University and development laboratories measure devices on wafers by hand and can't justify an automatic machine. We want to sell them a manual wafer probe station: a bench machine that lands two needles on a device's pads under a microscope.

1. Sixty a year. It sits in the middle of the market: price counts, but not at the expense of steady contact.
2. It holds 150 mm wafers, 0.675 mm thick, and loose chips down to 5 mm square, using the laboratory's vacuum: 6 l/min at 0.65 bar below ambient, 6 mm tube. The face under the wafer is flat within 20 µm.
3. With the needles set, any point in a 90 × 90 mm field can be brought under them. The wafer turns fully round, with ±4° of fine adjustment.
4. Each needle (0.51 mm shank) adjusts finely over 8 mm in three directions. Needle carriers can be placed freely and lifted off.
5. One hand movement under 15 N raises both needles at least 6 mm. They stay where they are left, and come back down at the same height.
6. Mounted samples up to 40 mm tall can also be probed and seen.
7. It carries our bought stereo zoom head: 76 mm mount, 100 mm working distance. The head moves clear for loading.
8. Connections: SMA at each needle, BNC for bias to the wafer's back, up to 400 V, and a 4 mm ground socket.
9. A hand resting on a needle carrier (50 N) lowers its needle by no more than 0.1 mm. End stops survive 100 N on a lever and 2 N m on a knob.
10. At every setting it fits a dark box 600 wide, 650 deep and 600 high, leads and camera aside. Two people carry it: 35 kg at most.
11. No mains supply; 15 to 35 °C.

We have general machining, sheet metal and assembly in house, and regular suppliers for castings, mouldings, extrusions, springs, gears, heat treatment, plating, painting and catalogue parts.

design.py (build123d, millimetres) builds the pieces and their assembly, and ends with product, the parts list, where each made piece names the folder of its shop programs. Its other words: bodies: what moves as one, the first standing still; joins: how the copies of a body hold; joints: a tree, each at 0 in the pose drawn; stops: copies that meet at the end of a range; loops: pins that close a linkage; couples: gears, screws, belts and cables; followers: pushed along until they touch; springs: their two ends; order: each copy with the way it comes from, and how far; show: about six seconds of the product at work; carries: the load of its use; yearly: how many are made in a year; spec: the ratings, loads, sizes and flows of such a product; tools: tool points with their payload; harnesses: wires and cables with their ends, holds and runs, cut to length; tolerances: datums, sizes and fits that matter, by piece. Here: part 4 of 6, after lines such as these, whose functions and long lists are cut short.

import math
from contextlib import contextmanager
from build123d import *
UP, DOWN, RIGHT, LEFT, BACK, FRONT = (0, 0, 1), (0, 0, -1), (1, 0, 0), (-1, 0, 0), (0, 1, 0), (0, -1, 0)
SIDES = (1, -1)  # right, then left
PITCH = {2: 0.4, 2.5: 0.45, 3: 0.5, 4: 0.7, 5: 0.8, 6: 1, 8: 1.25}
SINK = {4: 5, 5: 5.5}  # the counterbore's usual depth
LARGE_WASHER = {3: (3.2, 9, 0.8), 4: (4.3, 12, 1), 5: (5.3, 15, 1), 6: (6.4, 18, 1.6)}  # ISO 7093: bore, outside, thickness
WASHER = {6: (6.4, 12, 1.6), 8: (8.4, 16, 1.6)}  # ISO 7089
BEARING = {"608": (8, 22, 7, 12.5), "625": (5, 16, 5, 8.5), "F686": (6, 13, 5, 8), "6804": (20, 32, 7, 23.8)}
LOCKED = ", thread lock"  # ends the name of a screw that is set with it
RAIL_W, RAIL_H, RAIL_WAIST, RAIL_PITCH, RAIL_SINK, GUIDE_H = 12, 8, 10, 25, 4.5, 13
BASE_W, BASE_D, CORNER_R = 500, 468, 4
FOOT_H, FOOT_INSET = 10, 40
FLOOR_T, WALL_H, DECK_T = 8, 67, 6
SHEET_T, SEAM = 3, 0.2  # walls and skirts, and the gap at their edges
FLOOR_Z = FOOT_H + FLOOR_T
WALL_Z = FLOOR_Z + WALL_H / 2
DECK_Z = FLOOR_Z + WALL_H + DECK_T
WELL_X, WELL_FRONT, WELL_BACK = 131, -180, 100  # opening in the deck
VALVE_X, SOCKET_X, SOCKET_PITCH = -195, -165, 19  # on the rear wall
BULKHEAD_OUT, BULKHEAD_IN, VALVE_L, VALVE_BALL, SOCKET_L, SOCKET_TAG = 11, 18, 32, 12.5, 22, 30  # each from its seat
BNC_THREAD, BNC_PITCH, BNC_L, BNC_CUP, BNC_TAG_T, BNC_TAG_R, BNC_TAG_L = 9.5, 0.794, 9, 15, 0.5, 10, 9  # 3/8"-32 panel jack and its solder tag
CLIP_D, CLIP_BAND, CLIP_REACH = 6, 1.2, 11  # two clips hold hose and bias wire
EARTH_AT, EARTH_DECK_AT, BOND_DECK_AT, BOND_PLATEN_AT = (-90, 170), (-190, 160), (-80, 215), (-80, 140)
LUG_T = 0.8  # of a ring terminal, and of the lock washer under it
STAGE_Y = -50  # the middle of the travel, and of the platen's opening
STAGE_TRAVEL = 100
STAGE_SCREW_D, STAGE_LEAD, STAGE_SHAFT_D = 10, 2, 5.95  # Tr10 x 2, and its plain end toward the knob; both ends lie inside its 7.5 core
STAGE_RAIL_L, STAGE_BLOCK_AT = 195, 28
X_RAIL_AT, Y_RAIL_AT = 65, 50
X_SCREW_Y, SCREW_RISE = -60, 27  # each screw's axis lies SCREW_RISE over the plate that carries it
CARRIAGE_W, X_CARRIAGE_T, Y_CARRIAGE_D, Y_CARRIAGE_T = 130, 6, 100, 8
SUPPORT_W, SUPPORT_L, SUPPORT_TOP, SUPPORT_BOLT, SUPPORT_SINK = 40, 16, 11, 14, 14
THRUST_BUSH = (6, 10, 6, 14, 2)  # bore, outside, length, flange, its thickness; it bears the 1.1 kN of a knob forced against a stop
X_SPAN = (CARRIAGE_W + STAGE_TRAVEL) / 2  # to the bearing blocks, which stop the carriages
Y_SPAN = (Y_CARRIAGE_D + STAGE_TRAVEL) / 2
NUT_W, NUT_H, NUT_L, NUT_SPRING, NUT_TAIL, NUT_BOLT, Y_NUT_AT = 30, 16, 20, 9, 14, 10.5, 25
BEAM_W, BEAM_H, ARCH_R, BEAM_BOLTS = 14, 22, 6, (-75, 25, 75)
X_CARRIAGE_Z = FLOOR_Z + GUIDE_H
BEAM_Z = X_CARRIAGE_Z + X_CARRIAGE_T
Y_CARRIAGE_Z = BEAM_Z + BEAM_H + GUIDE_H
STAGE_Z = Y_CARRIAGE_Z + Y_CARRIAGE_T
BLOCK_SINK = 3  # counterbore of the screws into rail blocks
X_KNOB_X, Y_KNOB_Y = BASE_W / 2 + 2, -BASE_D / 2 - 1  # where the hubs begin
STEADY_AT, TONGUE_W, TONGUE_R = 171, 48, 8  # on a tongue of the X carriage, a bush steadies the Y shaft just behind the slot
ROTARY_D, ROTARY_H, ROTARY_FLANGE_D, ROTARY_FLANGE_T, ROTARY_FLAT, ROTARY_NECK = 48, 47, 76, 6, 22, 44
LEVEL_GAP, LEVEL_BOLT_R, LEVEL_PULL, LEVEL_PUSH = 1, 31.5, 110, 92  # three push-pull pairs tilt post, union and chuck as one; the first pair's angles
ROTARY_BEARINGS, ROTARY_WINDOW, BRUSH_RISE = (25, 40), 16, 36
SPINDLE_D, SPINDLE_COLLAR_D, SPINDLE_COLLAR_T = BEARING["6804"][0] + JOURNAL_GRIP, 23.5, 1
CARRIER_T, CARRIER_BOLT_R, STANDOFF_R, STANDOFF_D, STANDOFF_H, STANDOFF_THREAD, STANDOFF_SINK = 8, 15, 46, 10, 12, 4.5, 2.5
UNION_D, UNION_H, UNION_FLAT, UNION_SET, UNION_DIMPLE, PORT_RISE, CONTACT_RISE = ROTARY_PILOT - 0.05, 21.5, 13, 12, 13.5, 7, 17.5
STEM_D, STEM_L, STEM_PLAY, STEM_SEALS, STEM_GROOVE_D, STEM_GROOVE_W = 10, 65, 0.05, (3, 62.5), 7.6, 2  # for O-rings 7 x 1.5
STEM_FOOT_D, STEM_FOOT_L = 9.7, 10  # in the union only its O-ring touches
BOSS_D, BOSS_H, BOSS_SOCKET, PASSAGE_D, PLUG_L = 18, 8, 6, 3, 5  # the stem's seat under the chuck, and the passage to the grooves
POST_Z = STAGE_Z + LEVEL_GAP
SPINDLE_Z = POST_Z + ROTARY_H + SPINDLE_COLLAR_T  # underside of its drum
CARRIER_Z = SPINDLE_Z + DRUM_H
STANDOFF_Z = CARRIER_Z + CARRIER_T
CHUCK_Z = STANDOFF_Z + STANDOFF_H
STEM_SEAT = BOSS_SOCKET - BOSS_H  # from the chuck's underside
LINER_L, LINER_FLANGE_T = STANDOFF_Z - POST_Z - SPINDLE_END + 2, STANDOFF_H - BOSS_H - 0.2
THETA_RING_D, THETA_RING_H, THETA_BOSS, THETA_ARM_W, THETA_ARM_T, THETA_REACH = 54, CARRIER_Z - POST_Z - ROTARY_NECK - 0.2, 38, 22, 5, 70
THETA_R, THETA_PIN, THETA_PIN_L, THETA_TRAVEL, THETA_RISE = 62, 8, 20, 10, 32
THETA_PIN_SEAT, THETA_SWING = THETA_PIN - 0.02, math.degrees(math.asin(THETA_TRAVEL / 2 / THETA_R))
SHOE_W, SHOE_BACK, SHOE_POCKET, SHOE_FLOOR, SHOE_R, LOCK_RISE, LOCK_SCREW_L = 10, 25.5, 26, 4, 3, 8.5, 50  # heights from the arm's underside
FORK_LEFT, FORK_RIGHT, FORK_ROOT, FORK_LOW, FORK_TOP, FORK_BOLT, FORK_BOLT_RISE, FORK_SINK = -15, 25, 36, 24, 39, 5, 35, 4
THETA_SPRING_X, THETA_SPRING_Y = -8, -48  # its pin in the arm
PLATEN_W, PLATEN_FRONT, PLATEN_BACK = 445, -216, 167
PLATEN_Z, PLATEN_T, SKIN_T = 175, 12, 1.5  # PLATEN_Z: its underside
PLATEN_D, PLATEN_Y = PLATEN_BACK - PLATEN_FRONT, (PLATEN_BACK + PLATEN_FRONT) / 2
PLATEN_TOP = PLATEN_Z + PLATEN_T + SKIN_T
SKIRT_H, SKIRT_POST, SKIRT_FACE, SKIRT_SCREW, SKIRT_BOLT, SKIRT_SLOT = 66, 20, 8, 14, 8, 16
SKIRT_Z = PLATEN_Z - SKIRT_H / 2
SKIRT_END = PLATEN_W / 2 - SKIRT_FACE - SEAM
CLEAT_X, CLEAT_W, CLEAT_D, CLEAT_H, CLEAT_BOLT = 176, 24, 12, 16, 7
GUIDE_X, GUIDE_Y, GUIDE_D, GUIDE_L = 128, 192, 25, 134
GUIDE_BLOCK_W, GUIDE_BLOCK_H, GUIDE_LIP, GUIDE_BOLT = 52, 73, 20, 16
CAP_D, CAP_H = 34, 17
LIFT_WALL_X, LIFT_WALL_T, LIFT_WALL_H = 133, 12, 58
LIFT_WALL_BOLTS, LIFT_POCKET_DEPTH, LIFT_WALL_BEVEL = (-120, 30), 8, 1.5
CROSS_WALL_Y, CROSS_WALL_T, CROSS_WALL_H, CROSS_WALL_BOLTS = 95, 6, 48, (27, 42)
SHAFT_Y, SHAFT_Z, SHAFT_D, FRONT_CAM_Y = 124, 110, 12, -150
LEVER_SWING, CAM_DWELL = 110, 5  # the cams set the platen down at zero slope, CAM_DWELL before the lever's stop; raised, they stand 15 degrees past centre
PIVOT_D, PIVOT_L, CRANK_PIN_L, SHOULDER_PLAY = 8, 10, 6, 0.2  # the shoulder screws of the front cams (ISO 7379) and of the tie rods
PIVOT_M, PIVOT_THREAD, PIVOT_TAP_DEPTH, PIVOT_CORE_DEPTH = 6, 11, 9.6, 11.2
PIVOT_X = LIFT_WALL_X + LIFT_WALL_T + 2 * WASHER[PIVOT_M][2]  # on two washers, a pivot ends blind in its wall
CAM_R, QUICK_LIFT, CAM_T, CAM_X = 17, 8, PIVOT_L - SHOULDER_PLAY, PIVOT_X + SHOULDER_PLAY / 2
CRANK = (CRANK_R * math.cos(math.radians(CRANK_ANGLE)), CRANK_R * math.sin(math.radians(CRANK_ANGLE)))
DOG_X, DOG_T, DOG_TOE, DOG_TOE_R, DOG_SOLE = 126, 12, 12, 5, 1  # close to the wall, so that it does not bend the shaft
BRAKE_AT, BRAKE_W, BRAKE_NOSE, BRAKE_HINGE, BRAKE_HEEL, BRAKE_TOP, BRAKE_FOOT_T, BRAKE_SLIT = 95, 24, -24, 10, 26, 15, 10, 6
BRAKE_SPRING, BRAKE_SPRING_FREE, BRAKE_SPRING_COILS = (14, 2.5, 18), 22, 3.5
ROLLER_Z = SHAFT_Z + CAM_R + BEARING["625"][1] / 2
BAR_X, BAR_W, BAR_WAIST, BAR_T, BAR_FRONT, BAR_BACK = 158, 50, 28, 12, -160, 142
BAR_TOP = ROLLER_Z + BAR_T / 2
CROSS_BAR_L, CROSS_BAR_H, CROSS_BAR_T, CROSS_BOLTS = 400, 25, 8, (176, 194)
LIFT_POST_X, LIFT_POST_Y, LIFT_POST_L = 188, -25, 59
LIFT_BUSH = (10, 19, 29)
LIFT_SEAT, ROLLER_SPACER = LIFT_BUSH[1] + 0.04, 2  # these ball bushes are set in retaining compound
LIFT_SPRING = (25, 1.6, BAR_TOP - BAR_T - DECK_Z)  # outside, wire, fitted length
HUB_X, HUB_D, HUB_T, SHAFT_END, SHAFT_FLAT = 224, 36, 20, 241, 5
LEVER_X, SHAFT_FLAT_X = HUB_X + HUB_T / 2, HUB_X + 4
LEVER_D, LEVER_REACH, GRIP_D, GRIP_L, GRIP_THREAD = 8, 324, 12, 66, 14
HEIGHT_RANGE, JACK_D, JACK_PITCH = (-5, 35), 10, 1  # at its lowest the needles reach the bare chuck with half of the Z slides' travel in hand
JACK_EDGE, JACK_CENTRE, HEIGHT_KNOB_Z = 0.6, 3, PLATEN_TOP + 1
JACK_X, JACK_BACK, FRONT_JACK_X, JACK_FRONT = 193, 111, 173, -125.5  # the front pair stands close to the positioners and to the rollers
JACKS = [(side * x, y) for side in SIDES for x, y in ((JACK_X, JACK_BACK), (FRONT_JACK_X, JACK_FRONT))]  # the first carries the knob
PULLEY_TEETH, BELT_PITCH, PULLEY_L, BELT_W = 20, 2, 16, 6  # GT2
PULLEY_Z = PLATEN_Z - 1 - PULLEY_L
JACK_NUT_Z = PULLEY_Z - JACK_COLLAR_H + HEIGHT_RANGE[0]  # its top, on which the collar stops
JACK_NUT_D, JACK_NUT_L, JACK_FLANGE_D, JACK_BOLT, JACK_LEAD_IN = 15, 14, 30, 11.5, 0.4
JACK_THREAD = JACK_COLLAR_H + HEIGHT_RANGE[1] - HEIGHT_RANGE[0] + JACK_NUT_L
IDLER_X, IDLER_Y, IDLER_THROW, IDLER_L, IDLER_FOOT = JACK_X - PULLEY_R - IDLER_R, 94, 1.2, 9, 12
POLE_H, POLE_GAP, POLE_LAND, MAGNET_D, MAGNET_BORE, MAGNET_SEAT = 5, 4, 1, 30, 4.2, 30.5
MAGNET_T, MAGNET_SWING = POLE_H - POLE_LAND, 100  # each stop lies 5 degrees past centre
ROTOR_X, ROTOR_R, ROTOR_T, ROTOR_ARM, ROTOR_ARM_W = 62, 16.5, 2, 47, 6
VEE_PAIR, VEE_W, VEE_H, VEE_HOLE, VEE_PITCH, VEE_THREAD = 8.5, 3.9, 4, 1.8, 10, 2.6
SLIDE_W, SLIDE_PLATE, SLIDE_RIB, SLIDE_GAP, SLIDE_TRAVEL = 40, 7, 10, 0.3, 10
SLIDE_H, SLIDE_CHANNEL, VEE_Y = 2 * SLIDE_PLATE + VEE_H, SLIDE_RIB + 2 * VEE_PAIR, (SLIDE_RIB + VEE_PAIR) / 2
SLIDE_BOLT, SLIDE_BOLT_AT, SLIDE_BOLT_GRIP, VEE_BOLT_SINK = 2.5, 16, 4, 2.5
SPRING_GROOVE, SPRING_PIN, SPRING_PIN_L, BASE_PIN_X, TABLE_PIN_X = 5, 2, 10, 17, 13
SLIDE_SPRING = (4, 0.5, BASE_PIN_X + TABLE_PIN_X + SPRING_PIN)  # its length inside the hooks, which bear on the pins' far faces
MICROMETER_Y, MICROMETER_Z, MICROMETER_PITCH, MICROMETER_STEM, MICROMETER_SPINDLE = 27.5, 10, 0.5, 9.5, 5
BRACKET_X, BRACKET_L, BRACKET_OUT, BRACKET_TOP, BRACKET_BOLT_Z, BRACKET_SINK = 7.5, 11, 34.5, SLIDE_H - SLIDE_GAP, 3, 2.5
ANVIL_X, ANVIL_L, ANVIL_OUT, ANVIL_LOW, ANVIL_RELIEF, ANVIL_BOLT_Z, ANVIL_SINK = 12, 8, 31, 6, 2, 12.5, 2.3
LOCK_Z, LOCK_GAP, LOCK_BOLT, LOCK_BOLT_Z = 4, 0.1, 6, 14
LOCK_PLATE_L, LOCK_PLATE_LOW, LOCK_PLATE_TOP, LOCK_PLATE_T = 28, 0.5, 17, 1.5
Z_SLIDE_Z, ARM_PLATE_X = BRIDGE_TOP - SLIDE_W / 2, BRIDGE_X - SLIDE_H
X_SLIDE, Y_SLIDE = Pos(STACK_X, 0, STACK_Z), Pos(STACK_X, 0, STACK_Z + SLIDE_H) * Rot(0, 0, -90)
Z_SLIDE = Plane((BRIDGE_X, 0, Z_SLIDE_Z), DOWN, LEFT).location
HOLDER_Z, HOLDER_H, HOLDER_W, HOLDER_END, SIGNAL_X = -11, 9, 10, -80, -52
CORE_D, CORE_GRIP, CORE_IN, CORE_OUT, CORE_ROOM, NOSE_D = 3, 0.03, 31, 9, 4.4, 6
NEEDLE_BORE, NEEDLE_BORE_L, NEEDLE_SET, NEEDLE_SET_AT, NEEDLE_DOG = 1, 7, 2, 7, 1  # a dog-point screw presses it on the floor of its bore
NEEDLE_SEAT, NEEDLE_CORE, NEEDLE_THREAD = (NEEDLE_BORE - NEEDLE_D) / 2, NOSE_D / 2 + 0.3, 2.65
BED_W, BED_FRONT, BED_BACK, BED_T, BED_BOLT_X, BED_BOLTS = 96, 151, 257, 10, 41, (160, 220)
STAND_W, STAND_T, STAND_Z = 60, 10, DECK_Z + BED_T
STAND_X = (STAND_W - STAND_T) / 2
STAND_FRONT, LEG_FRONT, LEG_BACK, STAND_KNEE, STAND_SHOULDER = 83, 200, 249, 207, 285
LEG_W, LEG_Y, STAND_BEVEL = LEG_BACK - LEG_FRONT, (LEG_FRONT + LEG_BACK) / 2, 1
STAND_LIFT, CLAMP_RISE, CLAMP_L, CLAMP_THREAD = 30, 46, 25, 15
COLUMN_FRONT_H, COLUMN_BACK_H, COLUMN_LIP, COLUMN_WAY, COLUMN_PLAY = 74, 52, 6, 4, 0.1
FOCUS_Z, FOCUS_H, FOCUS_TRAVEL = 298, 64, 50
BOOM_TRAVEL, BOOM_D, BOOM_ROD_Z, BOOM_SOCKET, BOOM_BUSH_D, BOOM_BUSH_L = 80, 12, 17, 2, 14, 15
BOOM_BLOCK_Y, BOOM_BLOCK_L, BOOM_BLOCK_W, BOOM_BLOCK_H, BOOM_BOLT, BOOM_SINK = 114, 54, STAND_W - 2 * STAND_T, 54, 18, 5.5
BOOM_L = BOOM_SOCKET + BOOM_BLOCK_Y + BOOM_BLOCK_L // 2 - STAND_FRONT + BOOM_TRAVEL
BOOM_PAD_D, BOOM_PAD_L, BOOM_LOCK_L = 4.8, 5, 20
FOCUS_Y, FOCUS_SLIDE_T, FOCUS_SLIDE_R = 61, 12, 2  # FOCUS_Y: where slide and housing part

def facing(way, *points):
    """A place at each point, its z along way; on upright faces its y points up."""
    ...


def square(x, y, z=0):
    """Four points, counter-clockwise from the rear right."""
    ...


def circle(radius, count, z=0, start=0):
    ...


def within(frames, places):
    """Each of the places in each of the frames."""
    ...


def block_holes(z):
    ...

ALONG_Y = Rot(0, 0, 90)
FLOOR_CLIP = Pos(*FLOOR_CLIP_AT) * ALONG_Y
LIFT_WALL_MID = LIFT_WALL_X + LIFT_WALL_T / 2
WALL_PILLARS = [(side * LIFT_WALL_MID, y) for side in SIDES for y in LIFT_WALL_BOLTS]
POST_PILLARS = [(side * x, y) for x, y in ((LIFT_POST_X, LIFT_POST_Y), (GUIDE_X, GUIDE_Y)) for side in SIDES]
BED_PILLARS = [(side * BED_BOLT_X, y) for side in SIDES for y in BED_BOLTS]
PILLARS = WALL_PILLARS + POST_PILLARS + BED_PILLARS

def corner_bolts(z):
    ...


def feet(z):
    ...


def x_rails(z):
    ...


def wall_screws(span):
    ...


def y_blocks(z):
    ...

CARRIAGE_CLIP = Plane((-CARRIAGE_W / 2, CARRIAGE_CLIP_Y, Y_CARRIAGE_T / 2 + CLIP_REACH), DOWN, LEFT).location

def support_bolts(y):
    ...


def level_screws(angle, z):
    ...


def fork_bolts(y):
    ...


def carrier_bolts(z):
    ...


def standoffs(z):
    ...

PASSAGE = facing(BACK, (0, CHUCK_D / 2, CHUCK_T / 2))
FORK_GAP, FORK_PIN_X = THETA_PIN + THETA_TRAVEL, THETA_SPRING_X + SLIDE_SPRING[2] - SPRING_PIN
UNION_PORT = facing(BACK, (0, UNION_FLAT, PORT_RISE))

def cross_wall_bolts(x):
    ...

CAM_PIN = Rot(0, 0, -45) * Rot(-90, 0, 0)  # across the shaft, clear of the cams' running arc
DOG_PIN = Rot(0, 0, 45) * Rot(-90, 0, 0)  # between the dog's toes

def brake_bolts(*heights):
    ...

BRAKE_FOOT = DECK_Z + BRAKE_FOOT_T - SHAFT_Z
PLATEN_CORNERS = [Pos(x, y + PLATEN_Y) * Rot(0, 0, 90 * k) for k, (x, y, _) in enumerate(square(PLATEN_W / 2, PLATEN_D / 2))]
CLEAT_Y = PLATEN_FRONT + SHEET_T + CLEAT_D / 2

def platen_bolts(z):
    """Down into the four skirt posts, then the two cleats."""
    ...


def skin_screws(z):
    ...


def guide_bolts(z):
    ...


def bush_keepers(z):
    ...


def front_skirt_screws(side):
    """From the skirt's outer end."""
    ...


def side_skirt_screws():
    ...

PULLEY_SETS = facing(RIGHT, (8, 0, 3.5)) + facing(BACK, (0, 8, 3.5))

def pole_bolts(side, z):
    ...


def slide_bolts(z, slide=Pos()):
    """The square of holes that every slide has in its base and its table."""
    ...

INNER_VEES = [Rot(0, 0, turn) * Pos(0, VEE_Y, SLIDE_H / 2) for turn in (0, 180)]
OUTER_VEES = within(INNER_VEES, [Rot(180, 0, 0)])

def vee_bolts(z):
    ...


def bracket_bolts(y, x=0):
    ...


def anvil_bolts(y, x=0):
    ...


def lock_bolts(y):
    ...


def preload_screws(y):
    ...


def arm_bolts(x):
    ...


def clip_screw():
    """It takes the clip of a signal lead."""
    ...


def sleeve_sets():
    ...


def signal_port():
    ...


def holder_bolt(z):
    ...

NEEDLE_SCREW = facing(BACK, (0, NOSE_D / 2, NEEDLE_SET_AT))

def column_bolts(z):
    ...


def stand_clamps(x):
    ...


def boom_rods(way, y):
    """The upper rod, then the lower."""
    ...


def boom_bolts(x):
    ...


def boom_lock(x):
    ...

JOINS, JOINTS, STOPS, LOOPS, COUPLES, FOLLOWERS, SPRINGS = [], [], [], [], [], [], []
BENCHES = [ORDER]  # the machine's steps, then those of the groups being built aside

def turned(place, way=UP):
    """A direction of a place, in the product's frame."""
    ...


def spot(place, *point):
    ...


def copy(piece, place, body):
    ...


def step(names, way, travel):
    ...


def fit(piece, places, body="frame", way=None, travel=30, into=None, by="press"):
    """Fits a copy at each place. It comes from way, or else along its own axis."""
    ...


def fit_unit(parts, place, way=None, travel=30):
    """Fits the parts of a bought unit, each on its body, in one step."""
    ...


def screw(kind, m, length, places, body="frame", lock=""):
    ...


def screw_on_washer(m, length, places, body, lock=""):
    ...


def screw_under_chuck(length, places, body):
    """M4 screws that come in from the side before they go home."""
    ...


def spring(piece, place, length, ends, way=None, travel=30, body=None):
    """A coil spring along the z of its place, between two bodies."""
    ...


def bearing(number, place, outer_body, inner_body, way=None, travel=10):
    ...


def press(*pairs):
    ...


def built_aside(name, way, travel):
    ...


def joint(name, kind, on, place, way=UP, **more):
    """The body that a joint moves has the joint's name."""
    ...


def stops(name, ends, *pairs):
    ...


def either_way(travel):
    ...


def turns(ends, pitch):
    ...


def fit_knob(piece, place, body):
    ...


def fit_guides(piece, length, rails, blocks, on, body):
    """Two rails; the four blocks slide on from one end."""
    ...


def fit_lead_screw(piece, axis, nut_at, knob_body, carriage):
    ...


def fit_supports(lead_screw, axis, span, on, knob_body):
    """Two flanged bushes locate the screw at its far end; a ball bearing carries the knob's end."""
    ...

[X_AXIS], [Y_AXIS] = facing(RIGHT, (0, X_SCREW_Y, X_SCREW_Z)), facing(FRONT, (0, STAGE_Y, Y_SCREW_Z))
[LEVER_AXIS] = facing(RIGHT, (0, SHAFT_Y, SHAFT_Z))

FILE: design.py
MIDDLE, ROTARY = Pos(0, STAGE_Y), Pos(0, STAGE_Y, POST_Z)
UNION = ROTARY * ALONG_Y  # its port looks to the left, through the post's window
[BIAS_PIN, EARTH_PIN] = within([ROTARY], facing(LEFT, (0.05 - STEM_FOOT_D / 2, 0, CONTACT_RISE), (0.05 - SPINDLE_D / 2, 0, BRUSH_RISE)))
CLIPS = {"carriage clip": MIDDLE * Pos(0, 0, Y_CARRIAGE_Z) * CARRIAGE_CLIP, "floor clip": FLOOR_CLIP * Pos(0, 0, FLOOR_Z)}


def fit_clip(name, body):
    fit("Hose clip", [CLIPS[name]], body)
    screw("Cap", 4, 8, [CLIPS[name] * Pos(CLIP_REACH, 0, 2 * CLIP_BAND)], body)


def fit_floor():
    fit("Floor plate", [Pos(0, 0, FOOT_H)])
    for place in feet(FOOT_H):
        fit_unit({"Foot": "frame", "Foot stud": "frame"}, place, DOWN)


def fit_steady():
    """A second locating block with one bush; it finds its place on the Y shaft before it is screwed down."""
    place = Y_AXIS * Pos(0, 0, STEADY_AT)
    with built_aside("y knob steady", FRONT, 50):
        block = fit("Locating block", [place], "stage x")
        fit("Thrust bush", [place * Pos(0, 0, SUPPORT_L / 2 - THRUST_BUSH[4])], "stage x", into=block)
    screw("Cap", 4, 30, within([place], support_bolts(SUPPORT_TOP - SUPPORT_SINK)), "stage x")


def fit_stage():
    x_blocks = within([Pos(0, STAGE_Y)], facing(UP, *square(STAGE_BLOCK_AT, X_RAIL_AT, FLOOR_Z)))
    beams = [Pos(side * Y_RAIL_AT, STAGE_Y, BEAM_Z) * ALONG_Y for side in SIDES]
    fit_guides("Stage rail", STAGE_RAIL_L, x_rails(FLOOR_Z), x_blocks, "frame", "stage x")
    with built_aside("x carriage", UP, 60):
        fit("X carriage", [Pos(0, STAGE_Y, X_CARRIAGE_Z)], "stage x")
        x_screw = fit_lead_screw("X lead screw", X_AXIS, 0, "x knob", "stage x")
        screw("Sunk", 4, 16, facing(DOWN, *[(0, X_SCREW_Y + side * NUT_BOLT, X_CARRIAGE_Z) for side in SIDES]), "stage x")
        fit("Rail beam", beams, "stage x")
        screw("Sunk", 4, 12, within(beams, facing(DOWN, *[(x, 0, -X_CARRIAGE_T) for x in BEAM_BOLTS])), "stage x")
    screw("Cap", 3, 6, within(x_blocks, block_holes(GUIDE_H + X_CARRIAGE_T - BLOCK_SINK)), "stage x")
    left, right = fit_supports(x_screw, X_AXIS, X_SPAN, "frame", "x knob")

    blocks = within([MIDDLE], y_blocks(BEAM_Z + BEAM_H))
    fit_guides("Stage rail", STAGE_RAIL_L, within(beams, [Pos(0, 0, BEAM_H)]), blocks, "stage x", "stage y")
    y_screw = fit_lead_screw("Y lead screw", Y_AXIS, Y_NUT_AT, "y knob", "stage y")
    rear, front = fit_supports(y_screw, Y_AXIS, Y_SPAN, "stage x", "y knob")
    fit_steady()
    with built_aside("y carriage", UP, 40):
        fit("Y carriage", [Pos(0, STAGE_Y, Y_CARRIAGE_Z)], "stage y")
        fit_clip("carriage clip", "stage y")
    screw("Cap", 3, 8, within(blocks, block_holes(GUIDE_H + Y_CARRIAGE_T - BLOCK_SINK)), "stage y")
    screw("Sunk", 4, 16, [MIDDLE * Pos(side * NUT_BOLT, -Y_NUT_AT, STAGE_Z) for side in SIDES], "stage y")

    ends = either_way(STAGE_TRAVEL)
    joint("x knob", "hinge", "frame", X_AXIS, DOWN, range=turns(ends, STAGE_LEAD))
    joint("stage x", "slide", "frame", Pos(0, STAGE_Y, X_CARRIAGE_Z), RIGHT, range=ends)
    joint("y knob", "hinge", "stage x", Y_AXIS, range=turns(ends, STAGE_LEAD))
    joint("stage y", "slide", "stage x", Pos(0, STAGE_Y, Y_CARRIAGE_Z), BACK, range=ends)
    stops("stage x", ends, ("X carriage-1", left), ("X carriage-1", right))
    stops("stage y", ends, ("Y carriage-1", front), ("Y carriage-1", rear))


def fit_theta():
    """The fork with its micrometer on the post, and the arm on the post's neck; a spring keeps the arm's pin on the spindle."""
    neck, ends = ROTARY * Pos(0, 0, ROTARY_NECK), either_way(THETA_TRAVEL)
    fork = fit("Theta fork", [ROTARY], "stage y", FRONT)
    screw("Cap", 3, 16, within([ROTARY], fork_bolts(FORK_SINK - FORK_ROOT)), "stage y")
    fit("Roll pin 2x10", [neck * Pos(FORK_PIN_X, THETA_SPRING_Y, -SPRING_PIN_L)], "stage y", into=fork)
    [stem] = within([ROTARY], facing(RIGHT, (FORK_RIGHT - BRACKET_L, -THETA_R, THETA_RISE)))
    _, spindle = fit_unit({"Micrometer sleeve": "stage y", "Micrometer thimble": "theta micrometer"}, stem)
    screw("Set", 3, 3, within([ROTARY], facing(FRONT, (FORK_RIGHT - BRACKET_L / 2, -THETA_R - MICROMETER_STEM / 2 - 2.99, THETA_RISE))), "stage y")
    with built_aside("theta arm", UP, 30):
        arm = fit("Theta arm", [neck], "theta")
        pin = fit("Theta pin", [neck * Pos(0, -THETA_R, THETA_ARM_T - THETA_PIN_L)], "theta", DOWN, into=arm)
        fit("Roll pin 2x10", [neck * Pos(THETA_SPRING_X, THETA_SPRING_Y, THETA_ARM_T + 0.5 - SPRING_PIN_L)], "theta", into=arm)
    [hook] = within([ROTARY], facing(RIGHT, (THETA_SPRING_X - SPRING_PIN / 2, THETA_SPRING_Y, (FORK_TOP + ROTARY_NECK) / 2)))
    spring("Slide spring", hook, SLIDE_SPRING[2], ("theta", "stage y"), FRONT, 8, "stage y")
    fit("Lock shoe", [neck * Pos(0, 0, SHOE_FLOOR)], "theta")
    [lock] = within([neck], facing(FRONT, (0, -SHOE_BACK - LOCK_SCREW_L, LOCK_RISE)))
    fit("Chuck lock screw", [lock], "chuck lock", travel=LOCK_SCREW_L)
    joint("theta micrometer", "screw", "stage y", stem, pitch=MICROMETER_PITCH, range=turns(ends, MICROMETER_PITCH))
    joint("theta", "hinge", "stage y", neck, range=either_way(2 * THETA_SWING))
    joint("chuck lock", "screw", "theta", lock, pitch=PITCH[5], range=turns((0, THETA_BOSS - SHOE_BACK + 0.3), PITCH[5]), comes_out=True)
    stops("theta", either_way(2 * THETA_SWING), pin + fork, pin + fork)
    FOLLOWERS.append({"joint": "theta", "between": [*pin, spindle], "toward": 1})


def fit_chuck():
    chuck, carrier = Pos(0, STAGE_Y, CHUCK_Z), Pos(0, STAGE_Y, CARRIER_Z)
    with built_aside("rotary post", UP, 40):
        [post] = fit("Rotary post", [ROTARY], "stage y")
        screw("Set", 4, 8, within([ROTARY], level_screws(LEVEL_PUSH, 8 - LEVEL_GAP)), "stage y")
        lower, upper = [ROTARY * Pos(0, 0, z) for z in ROTARY_BEARINGS]
        outer, inner = bearing("6804", upper, "stage y", "chuck", UP, 40)
        [spindle] = fit("Spindle", [Pos(0, STAGE_Y, SPINDLE_Z)], "chuck", travel=40)  # a tube through the post's empty bore backs the inner ring
        press((outer, post), (inner, spindle))
        outer, inner = bearing("6804", lower, "stage y", "chuck", DOWN, 40)  # by a sleeve on both rings, with spindle and flange backed
        press((outer, post), (inner, spindle))
        fit("Circlip", [lower * Pos(0, 0, -1.25)], "chuck", DOWN, into=[spindle], by="snap")
        fit_theta()
        with built_aside("union", DOWN, 30):
            union = fit("Rotary union", [UNION], "stage y")
            fit("Union insert", within([UNION], UNION_PORT), "stage y", into=union)  # melted in
            fit("Union fitting", within([UNION], UNION_PORT), "stage y")
            fit("Bias contact", [BIAS_PIN], "stage y")
        screw("Set", 4, 8, within([ROTARY], facing(RIGHT, (UNION_DIMPLE + 8, 0, UNION_SET))), "stage y", LOCKED)
        fit("Earth contact", [EARTH_PIN], "stage y")
        fit("Chuck carrier", [carrier], "chuck")
        fit("Levelling sleeve", within([carrier], facing(UP, *circle(STANDOFF_R, 3, CARRIER_T))), "chuck", travel=10)
        screw("Cap", 4, 12, within([carrier], carrier_bolts(CARRIER_T - SINK[4])), "chuck")
        fit("Stem liner", [Pos(0, STAGE_Y, STANDOFF_Z)], "chuck", travel=LINER_L + 5)
        with built_aside("chuck", UP, 70):
            fit("Chuck", [chuck], "chuck")
            screw("Set", 4, PLUG_L, within([chuck], within(PASSAGE, [Pos(0, 0, -0.5)])), "chuck", LOCKED)  # the compound seals it
            screw("Set", 3, 8, within([chuck], standoffs(-4)), "chuck", LOCKED)  # studs, onto which the standoffs are spun
            fit("Standoff", within([chuck], standoffs(0)), "chuck")
            with built_aside("stem", DOWN, 20):
                fit("Chuck stem", [chuck * Pos(0, 0, STEM_SEAT)], "chuck")
                for z in STEM_SEALS:
                    fit("Stem seal", [chuck * Pos(0, 0, STEM_SEAT - z)], "chuck", DOWN, STEM_L)
        seats = within([carrier], standoffs(STANDOFF_SINK))  # closed only once the sleeves have squared the face to the spindle's axis
        fit("Large washer M3", seats, "chuck", travel=5)
        screw("Button", 3, 10, within(seats, [Pos(0, 0, LARGE_WASHER[3][2])]), "chuck", LOCKED)
    screw_under_chuck(14, within([ROTARY], level_screws(LEVEL_PULL, ROTARY_FLANGE_T)), "stage y")
    joint("chuck", "hinge", "theta", ROTARY, after={"chuck lock": 360}, holds_by=["Lock shoe-1", "Spindle-1"])


def fit_earth_stud(places, body="frame"):
    fit("Earth washer", places, body, travel=10)
    fit("Earth screw", within(places, [Pos(0, 0, 2 * LUG_T)]), body, travel=10)


def fit_wall(piece, way, across, span):
    place = facing(way, Vector(way) * across / 2 + Vector(0, 0, WALL_Z))
    fit(piece, place)
    screw("Sunk", 3, 8, within(place, wall_screws(span)))


def on_rear_wall(x):
    return facing(BACK, (x, BASE_D / 2, WALL_Z))[0]


VALVE = on_rear_wall(VALVE_X) * Pos(0, 0, BULKHEAD_OUT)


def bolt_through(pillars):
    screw("Cap", 6, 90, facing(DOWN, *[(x, y, FOOT_H) for x, y in pillars]))

def fit_base():
    fit("Corner post", [Pos(point) * Rot(0, 0, 90 * k) for k, point in enumerate(square(BASE_W / 2, BASE_D / 2, FLOOR_Z))])
    screw("Sunk", 5, 16, facing(DOWN, *corner_bolts(FOOT_H)))
    fit_wall("Rear wall", BACK, BASE_D, BASE_W)
    vacuum, bias, ground = [on_rear_wall(x) for x in (VALVE_X, SOCKET_X, SOCKET_X + SOCKET_PITCH)]
    fit("Bulkhead", [vacuum])
    fit_unit({"Ground socket": "frame", "Ground socket contact": "frame"}, ground, travel=35)
    fit("Panel nut", within([vacuum, ground], facing(DOWN, (0, 0, -SHEET_T))))
    fit("Bias socket", [bias])
    for piece, z in (("Bias socket tag", SHEET_T), ("Bias socket nut", SHEET_T + BNC_TAG_T)):
        fit(piece, within([bias], facing(DOWN, (0, 0, -z))))
    ball = VALVE * facing(BACK, (0, 0, VALVE_BALL))[0]
    step([copy("Valve body", VALVE, "frame"), copy("Valve handle", ball, "vacuum valve")], BACK, 20)
    joint("vacuum valve", "hinge", "frame", ball, DOWN, range=[0, 90], holds_by=["Valve handle-1", "Valve body-1"])
    fit("Vacuum inlet", [VALVE * Pos(0, 0, VALVE_L)])
    fit_clip("floor clip", "frame")
    fit_earth_stud([Pos(*EARTH_AT, FLOOR_Z)])
    fit("Pillar", [Pos(x, y, FLOOR_Z) for x, y in PILLARS])
    with built_aside("deck", UP, 100):
        under = DECK_Z - DECK_T
        fit("Deck", [Pos(0, 0, under)])
        for piece, side in zip(("Right lift wall", "Left lift wall"), SIDES):
            fit(piece, facing(RIGHT, (side * LIFT_WALL_MID, 0, DECK_Z)), way=UP)
        screw("Cap", 5, 16, facing(DOWN, *[(side * LIFT_WALL_MID, WELL_BACK, under) for side in SIDES]))
    screw("Sunk", 5, 16, facing(UP, *corner_bolts(DECK_Z)))
    bolt_through(WALL_PILLARS)
    fit_earth_stud(facing(DOWN, (*EARTH_DECK_AT, under)))


def close_base():
    fit_wall("Front wall", FRONT, BASE_D, BASE_W)
    fit_wall("Left wall", LEFT, BASE_W, BASE_D)
    fit_wall("Right wall", RIGHT, BASE_W, BASE_D)
    fit("Bush 5", [X_AXIS * Pos(0, 0, BASE_W / 2)], into=["Right wall-1"])
    fit_knob("Long knob", X_AXIS * Pos(0, 0, X_KNOB_X), "x knob")
    fit_knob("Short knob", Y_AXIS * Pos(0, 0, STAGE_Y - Y_KNOB_Y), "y knob")


def fit_cams():
    [dog] = fit("Stop dog", [LEVER_AXIS * Pos(0, 0, DOG_X)], "lever", UP)
    for wall, side in zip(("Right lift wall-1", "Left lift wall-1"), SIDES):
        fit("Bush 12", facing((side, 0, 0), (side * (LIFT_WALL_X + LIFT_WALL_T), SHAFT_Y, SHAFT_Z)), into=[wall])
    block = [LEVER_AXIS * Pos(0, 0, BRAKE_AT)]
    [brake] = fit("Lever brake", block, way=UP)
    [shaft] = fit("Lever shaft", [LEVER_AXIS], "lever", travel=420)
    fit("Roll pin 4x24", [LEVER_AXIS * Pos(0, 0, DOG_X) * DOG_PIN * Pos(0, 0, -12)], "lever", into=[shaft, dog])
    seat, foot = within(block, brake_bolts(BRAKE_TOP, BRAKE_FOOT))
    screw_on_washer(5, 16, [foot], "frame", LOCKED)
    fit("Large washer M5", [seat])
    spring("Brake spring", seat * Pos(0, 0, LARGE_WASHER[5][2]), BRAKE_SPRING[2], ("frame", "frame"))
    screw_on_washer(5, 60, [seat * Pos(0, 0, LARGE_WASHER[5][2] + BRAKE_SPRING[2])], "frame", LOCKED)
    cross_wall = facing(FRONT, (0, CROSS_WALL_Y, DECK_Z))
    fit("Cross wall", cross_wall, way=UP, travel=LIFT_WALL_H + 2)
    screw("Cap", 3, 10, within(cross_wall, cross_wall_bolts(LIFT_WALL_X + LIFT_WALL_T - LIFT_POCKET_DEPTH)))
    joint("lever", "hinge", "frame", LEVER_AXIS, DOWN, range=[0, LEVER_SWING], holds_by=[brake, shaft])
    stops("lever", (0, LEVER_SWING), (dog, "Deck-1"), (dog, "Deck-1"))
    for hand, side in zip(("right", "left"), SIDES):
        out, cam_body, tie_body = (side, 0, 0), f"{hand} front cam", f"{hand} tie rod"
        rear, front = facing(RIGHT, *[(side * (CAM_X + CAM_T / 2), y, SHAFT_Z) for y in (SHAFT_Y, FRONT_CAM_Y)])
        cranks = facing(out, *[(side * (CAM_X + CAM_T), y + CRANK[0], SHAFT_Z + CRANK[1]) for y in (SHAFT_Y, FRONT_CAM_Y)])
        cam = fit("Cam", [rear], "lever", out, 100)
        fit("Roll pin 4x24", [rear * CAM_PIN * Pos(0, 0, -14)], "lever", into=[shaft, *cam])
        pivot = facing(out, (side * PIVOT_X, FRONT_CAM_Y, SHAFT_Z))
        for count in (2, 1):
            fit("Washer M6", within(pivot, [Pos(0, 0, -count * WASHER[PIVOT_M][2])]), travel=5)
        with built_aside(cam_body, out, 30):
            cam = fit("Cam", [front], cam_body)
            fit("Cam bush", facing(out, (side * CAM_X, FRONT_CAM_Y, SHAFT_Z)), cam_body, into=cam)
        fit("Cam pivot" + LOCKED, pivot)
        fit("Tie rod", [Pos(0, (FRONT_CAM_Y - SHAFT_Y) / 2) * cranks[0] * Pos(0, 0, CRANK_PIN_L / 2)], tie_body, travel=15)
        for crank, body in zip(cranks, ("lever", cam_body)):
            fit("Crank pin" + LOCKED, [crank], body)
        joint(tie_body, "hinge", "lever", cranks[0])
        joint(cam_body, "hinge", "frame", front, DOWN)
        LOOPS.append({"between": [tie_body, cam_body], "at": spot(cranks[1]), "axis": list(out)})
    for side in SIDES:
        foot = Pos(side * LIFT_POST_X, LIFT_POST_Y, DECK_Z)
        fit("Lift post", [foot])
        spring("Lift spring", foot, LIFT_SPRING[2], ("frame", "quick lift"), travel=70)


def fit_lift_frame():
    inner = BAR_X - JACK_X
    rear = facing(BACK, (0, BAR_BACK, ROLLER_Z))
    fit("Cross bar", rear, "quick lift")
    joint("quick lift", "slide", "frame", Pos(0, LIFT_POST_Y, ROLLER_Z), range=[0, QUICK_LIFT])
    for hand, place in (("right", Pos(JACK_X, 0, ROLLER_Z)), ("left", Pos(-JACK_X, 0, ROLLER_Z) * Rot(0, 180, 0))):
        bar = fit("Lift bar", [place], "quick lift", FRONT)
        x, y, _ = spot(place, LIFT_POST_X - JACK_X, LIFT_POST_Y)
        fit("Ball bush 10", [Pos(x, y, BAR_TOP - LIFT_BUSH[2])], "quick lift", DOWN, into=bar, by="glue")
        for end, y in (("rear", SHAFT_Y), ("front", FRONT_CAM_Y)):
            axle, roller = place * facing(LEFT, (inner, y, 0))[0], f"{hand} {end} roller"
            fit("Roller spacer", [axle], "quick lift")
            bearing("625", axle * Pos(0, 0, ROLLER_SPACER), roller, "quick lift")
            screw("Cap", 5, 16, [axle * Pos(0, 0, ROLLER_SPACER + BEARING["625"][2])], "quick lift")
            joint(roller, "hinge", "quick lift", axle)
    screw("Cap", 4, 16, within(rear, [Pos(side * x, 0, CROSS_BAR_T) for side in SIDES for x in CROSS_BOLTS]), "quick lift", LOCKED)
    nuts = [Pos(x, y, JACK_NUT_Z) for x, y in JACKS]
    fit("Jack nut", nuts, "quick lift")
    screw("Cap", 3, 16, within(nuts, [Pos(0, side * JACK_BOLT) for side in SIDES]), "quick lift")
    FOLLOWERS.append({"joint": "quick lift", "between": ["Outer ring 625-1", "Cam-1"], "toward": -1})


JACK_BODIES = ["height knob", "right front jack", "left rear jack", "left front jack"]
PULLEYS = [Pos(x, y, PULLEY_Z) * Rot(0, 0, turn) for (x, y), turn in zip(JACKS, (0, -90, 90, 180))]  # their set screws look outward


def fit_jacks():
    """The pulleys stay loose, so that each jack is run into its nut by itself."""
    for number, (body, (x, y), wheel) in enumerate(zip(JACK_BODIES, JACKS, PULLEYS), 1):
        place, first = Pos(x, y, PULLEY_Z), number == 1
        with built_aside(body, DOWN, 50):  # pressed into the platen by a tube that passes the pulley and bears on the outer ring
            [jack] = fit("Knob jack screw" if first else "Jack screw", [place], body)
            [pulley] = fit("Pulley", [wheel], body, travel=50)
            fit("Shim", [place * Pos(0, 0, PULLEY_L)], body, travel=40)
            outer, inner = bearing("608", Pos(x, y, PLATEN_Z), "platen", body, UP, 40)
        press((outer, "Platen-1"), (inner, jack))
        if first:
            joint(body, "hinge", "platen", place, range=turns(HEIGHT_RANGE, JACK_PITCH), after={"lever": LEVER_SWING})
        else:
            joint(body, "hinge", "platen", place)
            COUPLES.append({"follows": body, "drive": JACK_BODIES[0], "between": [pulley, "Pulley-1"], "belt": "Belt-1"})
        COUPLES.append({"follows": "platen", "drive": body, "ratio": JACK_PITCH / 360, "between": [f"Jack nut-{number}", jack]})
    for body, side in zip(("right idler", "left idler"), SIDES):
        place = Pos(side * IDLER_X, IDLER_Y, PLATEN_Z - IDLER_L)
        [post] = fit("Idler post", [place], "platen", DOWN)
        with built_aside(body, DOWN, 10):
            [idler] = fit("Idler wheel", [place], body)
            outer, inner = bearing("608", place, body, "platen", DOWN)
        press((outer, idler), (inner, post))
        screw_on_washer(3, 16, within([place], facing(DOWN, (0, IDLER_THROW, 0))), "platen")
        joint(body, "hinge", "platen", place)
        COUPLES.append({"follows": body, "drive": JACK_BODIES[0], "between": [idler, "Pulley-1"], "belt": "Belt-1", "crossed": True})
    BENCHES[-1].append({"put": [copy("Belt", Pos(0, 0, PULLEY_Z + PULLEY_L - 1.5 - BELT_W), "platen")], "in_place": "threaded"})


def level_platen():
    """Each plain jack is turned by its flats until all four rollers bear and the platen lies parallel to the deck within 0.03. Only then are the pulleys locked."""
    for body, wheel in zip(JACK_BODIES, PULLEYS):
        screw("Set", 3, 4, within([wheel], PULLEY_SETS), body, LOCKED)


def fit_platen():
    guides = [Pos(side * GUIDE_X, GUIDE_Y) for side in SIDES]
    with built_aside("platen", UP, 150):
        platen = fit("Platen", [Pos(0, 0, PLATEN_Z)], "platen")
        fit("Skirt post", within(PLATEN_CORNERS, [Pos(0, 0, PLATEN_Z - SKIRT_H)]), "platen", DOWN)
        fit("Skirt cleat", [Pos(side * CLEAT_X, CLEAT_Y, PLATEN_Z) for side in SIDES], "platen", DOWN)
        screw("Cap", 4, 16, platen_bolts(PLATEN_Z + PLATEN_T - SINK[4]), "platen", LOCKED)
        fit("Platen skin", [Pos(0, 0, PLATEN_Z + PLATEN_T)], "platen", into=platen, by="glue")
        screw("Button", 4, 8, skin_screws(PLATEN_TOP), "platen")
        for place in guides:
            block = fit("Guide block", [place * Pos(0, 0, PLATEN_Z)], "platen", DOWN)
            fit("Ball bush 25", [place * Pos(0, 0, PLATEN_TOP - GUIDE_BLOCK_H)], "platen", DOWN, 70, into=block)
        screw_on_washer(4, 8, within(guides, bush_keepers(PLATEN_TOP - GUIDE_BLOCK_H)), "platen")
        screw("Cap", 5, 16, within(guides, guide_bolts(PLATEN_Z - PLATEN_T + SINK[5])), "platen")
        fit_jacks()
        with built_aside("lift frame", DOWN, 60):
            fit_lift_frame()
        [end_washer] = screw_on_washer(4, 8, facing(DOWN, (*JACKS[0], PULLEY_Z - JACK_THREAD)), JACK_BODIES[0], LOCKED)
        fit_earth_stud(facing(DOWN, (*BOND_PLATEN_AT, PLATEN_Z)), "platen")
    fit("Guide post", within(guides, [Pos(0, 0, DECK_Z)]), travel=GUIDE_L)
    level_platen()
    bolt_through(POST_PILLARS)  # only now: each post has found its place in its ball bush, so none of the four binds
    fit_earth_stud([Pos(*BOND_DECK_AT, DECK_Z)])
    joint("platen", "slide", "quick lift", Pos(0, GUIDE_Y, PLATEN_Z), range=list(HEIGHT_RANGE))
    stops("platen", HEIGHT_RANGE, ("Knob jack screw-1", "Jack nut-1"), (end_washer, "Jack nut-1"))
    caps = within(guides, [Pos(0, 0, DECK_Z + GUIDE_L)])
    fit("Post cap", caps)
    screw("Cap", 5, 16, within(caps, [Pos(0, 0, CAP_H - SINK[5])]))
    fit_knob("Long knob", Pos(*JACKS[0], HEIGHT_KNOB_Z), JACK_BODIES[0])
    for piece, way, x, y, turn, holes in (
        ("Right skirt", RIGHT, PLATEN_W / 2, PLATEN_Y, 0, side_skirt_screws()),
        ("Left skirt", LEFT, -PLATEN_W / 2, PLATEN_Y, 0, side_skirt_screws()),
        ("Right front skirt", FRONT, SKIRT_END, PLATEN_FRONT, 0, front_skirt_screws(1)),
        ("Left front skirt", FRONT, -SKIRT_END, PLATEN_FRONT, 0, front_skirt_screws(-1)),
        ("Rear skirt", BACK, -SKIRT_END, PLATEN_BACK, 0, front_skirt_screws(1)[:2]),
        ("Rear skirt", BACK, SKIRT_END, PLATEN_BACK, 180, front_skirt_screws(1)[:2]),
    ):
        place = within(facing(way, (x, y, SKIRT_Z)), [Rot(0, 0, turn)])
        fit(piece, place, "platen")
        screw("Sunk", 3, 8, within(place, holes), "platen")
    fit("Lever hub", [LEVER_AXIS * Pos(0, 0, HUB_X)], "lever")
    lever = within([LEVER_AXIS], facing(LEFT, (0, 0, LEVER_X)))
    fit("Lever rod", lever, "lever", travel=HUB_D)
    screw("Sunk", 3, 6, [LEVER_AXIS * Pos(0, 0, HUB_X + HUB_T)], "lever")
    fit("Lever grip", within(lever, [Pos(0, 0, LEVER_REACH)]), "lever")


def fit_slide(table, place, base, end=1):
    """A slide on the body base, with its thimble toward +x (end 1) or -x (end -1). The spring keeps the anvil on the spindle."""
    thimble, lock, ends, out, half = f"{table} micrometer", f"{table} lock", either_way(SLIDE_TRAVEL), (end, 0, 0), SLIDE_W / 2
    inner, outer, vee_screws = within([place], INNER_VEES), within([place], OUTER_VEES), vee_bolts(VEE_BOLT_SINK - SLIDE_H / 2)
    with built_aside(f"{table} ways", turned(place), 30):
        plate = fit("Slide base", [place], base)
        fit("Roll pin 2x10", [place * Pos(end * BASE_PIN_X, 0, SLIDE_PLATE + VEE_H - SLIDE_GAP - SPRING_PIN_L)], base, into=plate)
        for fixed, moving in zip(inner, outer):
            step([copy("Inner vee rail", fixed, base), copy("Roller cage", fixed, base), copy("Outer vee rail", moving, table)], turned(place), 10)
        screw("Cap", 2, 8, within(inner, vee_screws), base)
    screw("Cap", SLIDE_BOLT, 8, slide_bolts(SLIDE_BOLT_GRIP, place), base)
    [hook] = within([place], facing(out, (-end * (TABLE_PIN_X + SPRING_PIN / 2), 0, SLIDE_H / 2)))
    spring("Slide spring", hook, SLIDE_SPRING[2], (table, base), turned(place), body=base)
    plate = fit("Slide table", [place], table)
    fit("Roll pin 2x10", [place * Pos(-end * TABLE_PIN_X, 0, SLIDE_PLATE)], table, into=plate)
    screw("Cap", 2, 8, within(outer, vee_screws), table)
    screw("Set", 2, 6, within([place], preload_screws(-SLIDE_CHANNEL / 2 - 6)), table, LOCKED)

    [anvil] = fit("Anvil", [place * Pos(-end * ANVIL_X, 0)], table, turned(place, BACK))
    screw("Cap", 2, 12, within([place], anvil_bolts(ANVIL_OUT - ANVIL_SINK, -end * ANVIL_X)), table)
    bracket = [place * Pos(end * BRACKET_X, 0)]
    fit("Micrometer bracket", bracket, base, turned(place, BACK))
    screw("Cap", 2, 16, within(bracket, bracket_bolts(BRACKET_OUT - BRACKET_SINK)), base)
    [stem] = within(bracket, facing(out, (-end * BRACKET_L / 2, MICROMETER_Y, MICROMETER_Z)))
    _, spindle = fit_unit({"Micrometer sleeve": base, "Micrometer thimble": thimble}, stem)
    screw("Set", 3, 3, within(bracket, [Pos(0, MICROMETER_Y, MICROMETER_Z + MICROMETER_STEM / 2 + 2.99)]), base)
    [slot] = within([place], facing(FRONT, (0, -half, LOCK_Z)))
    stop = fit("Lock plate", [slot], table, travel=5)
    screw("Cap", 2, 5, within([place], lock_bolts(-half - LOCK_PLATE_T)), table)
    stop += fit("Slide lock screw", [slot * Pos(0, 0, LOCK_PLATE_T + PITCH[3] / 2)], lock, travel=7)  # half a turn loose

    joint(table, "slide", base, place * Pos(0, 0, SLIDE_H / 2), out, range=ends)
    joint(thimble, "screw", base, stem, pitch=MICROMETER_PITCH, range=turns(ends, MICROMETER_PITCH))
    joint(lock, "screw", base, slot, pitch=PITCH[3], range=turns((-PITCH[3] / 2, 4.5), PITCH[3]), comes_out=True)
    stops(table, ends, stop, stop)
    FOLLOWERS.append({"joint": table, "between": [anvil, spindle], "toward": 1})


def fit_probe(place, body):
    holder = [place * Pos(HOLDER_END, 0, HOLDER_Z)]
    nose = within(holder, facing(LEFT, (0, 0, 0)))
    fit("Probe holder", holder, body, DOWN)
    screw("Cap", 3, 12, within(holder, holder_bolt(BLOCK_SINK)), body)
    with built_aside(f"{body} probe", turned(nose[0]), CORE_IN + 5):
        sleeve = fit("Probe sleeve", nose, body)
        fit("Probe core", nose, body, travel=CORE_IN + CORE_OUT, into=sleeve)
    screw("Set", 2, 2, within(within(holder, sleeve_sets()), [Pos(0, 0, -0.03)]), body)
    fit("Signal jack", within(holder, signal_port()), body)
    fit("Needle", within(nose, [Pos(0, -NEEDLE_SEAT, CORE_OUT)]), body, travel=NEEDLE_BORE_L + 1)
    fit("Needle screw", within(nose, NEEDLE_SCREW), body, travel=5)


def fit_positioner(hand, place):
    x, y, z, switch = (f"{hand} {name}" for name in ("x", "y", "z", "magnet"))
    rotor = place * Pos(ROTOR_X, 0, POLE_H + 0.1) * Rot(0, 0, -MAGNET_SWING / 2)
    with built_aside(f"{hand} positioner", UP, 40):
        base = fit("Magnet base", [place], "platen")
        fit("Dowel 4x12", [place * Pos(ROTOR_X, 0, POLE_LAND + 0.5)], "platen", into=base)
        lever = fit("Magnet lever", [rotor], switch, DOWN)
        fit("Lever magnet", [rotor * Pos(0, 0, -MAGNET_T)], switch, DOWN, into=lever, by="glue")
        shoes = [name for piece in ("Left pole shoe", "Right pole shoe") for name in fit(piece, [place], "platen", DOWN)]
        screw("Sunk", 3, 8, within([place], [bolt for side in SIDES for bolt in pole_bolts(side, POLE_LAND)]), "platen")
        fit_slide(x, place * X_SLIDE, "platen")
        fit_slide(y, place * Y_SLIDE, x)
        fit("Bridge", [place], y)
        screw("Cap", SLIDE_BOLT, 8, slide_bolts(SLIDE_H + SLIDE_BOLT_GRIP, place * Y_SLIDE), y)
        fit_slide(z, place * Z_SLIDE, y, end=-1)
        with built_aside(f"{hand} arm", turned(place, LEFT), 40):
            fit("Probe arm", [place], z)
            fit("Arm plate", [place], z, turned(place, RIGHT))
            screw("Sunk", 3, 12, within([place], arm_bolts(ARM_PLATE_X)), z)
            screw("Button", 3, 5, within([place], clip_screw()), z)
        screw("Cap", SLIDE_BOLT, 8, slide_bolts(SLIDE_H + SLIDE_BOLT_GRIP, place * Z_SLIDE), z)
        fit_probe(place, z)
    JOINS.extend([shoe, "Platen skin-1", "magnet"] for shoe in shoes)  # switched off, it is slid anywhere or lifted off
    joint(switch, "hinge", "platen", rotor, range=[0, MAGNET_SWING])
    stops(switch, (0, MAGNET_SWING), lever + base, lever + base)


MOUNT, BOOM = [Pos(0, FOCUS_Y, FOCUS_Z)], [Pos(0, BOOM_BLOCK_Y, FOCUS_Z)]
STAND_CLAMPS = ["right stand clamp", "left stand clamp"]


def fit_stand():
    right, left = facing(RIGHT, *[(side * STAND_X, LEG_FRONT, STAND_Z) for side in SIDES])
    foot, clamps = [Pos(0, LEG_Y, STAND_Z)], []
    with built_aside("stand foot", BACK, 150):
        [bed] = fit("Stand bed", [Pos(0, BED_FRONT, DECK_Z)])
        [column] = fit("Stand column", foot)
        screw("Cap", 5, 16, within(foot, column_bolts(SINK[5] - BED_T)))
    bolt_through(BED_PILLARS)
    with built_aside("stand", UP, COLUMN_FRONT_H + 20):
        [plate] = fit("Stand plate", [right], "stand height")
        with built_aside("boom block", LEFT, 60):
            block = fit("Boom block", BOOM, "stand height")
            for way in (FRONT, BACK):
                fit("Boom bush", within(BOOM, boom_rods(way, way[1] * (BOOM_BLOCK_L / 2 - BOOM_BUSH_L))), "stand height", into=block)
        fit("Left stand plate", [left], "stand height", LEFT)
        screw("Cap", 4, 50, within(BOOM, boom_bolts(BOOM_SINK - STAND_W / 2)), "stand height")
    for body, seat in zip(STAND_CLAMPS, within(foot, stand_clamps(STAND_W / 2))):
        fit("Large washer M6", [seat], body, travel=10)
        clamps += fit("Stand clamp screw", [seat * Pos(0, 0, LARGE_WASHER[6][2])], body)
        joint(body, "screw", "frame", seat, pitch=PITCH[6], range=turns((0, CLAMP_L), PITCH[6]), comes_out=True)
    joint("stand height", "slide", "frame", foot[0] * Pos(0, 0, CLAMP_RISE), range=[0, STAND_LIFT], after=dict.fromkeys(STAND_CLAMPS, 180), holds_by=[plate, column])
    stops("stand height", (0, STAND_LIFT), (plate, bed), (plate, clamps[0]))


def fit_boom():
    pad = -BOOM_D / 2
    with built_aside("focus mount", FRONT, BOOM_L):
        fit_focus()
    [washer] = screw_on_washer(5, 10, within(MOUNT, boom_rods(BACK, STAND_FRONT - FOCUS_Y - BOOM_SOCKET + BOOM_L)[1:]), "stand", LOCKED)
    fit("Boom pad", within(BOOM, boom_lock(pad)), "stand height")
    [lock] = within(BOOM, boom_lock(pad - BOOM_PAD_L - BOOM_LOCK_L))
    fit("Boom lock screw", [lock], "stand lock")
    joint("stand lock", "screw", "stand height", lock, pitch=PITCH[6], range=turns((0, BOOM_LOCK_L), PITCH[6]), comes_out=True)
    joint("stand", "slide", "stand height", BOOM[0], BACK, range=[-BOOM_TRAVEL, 0], after={"stand lock": 180}, holds_by=["Boom pad-1", "Boom rod-1"])
    stops("stand", (-BOOM_TRAVEL, 0), (washer, "Boom block-1"), ("Focus housing-1", "Stand plate-1"))
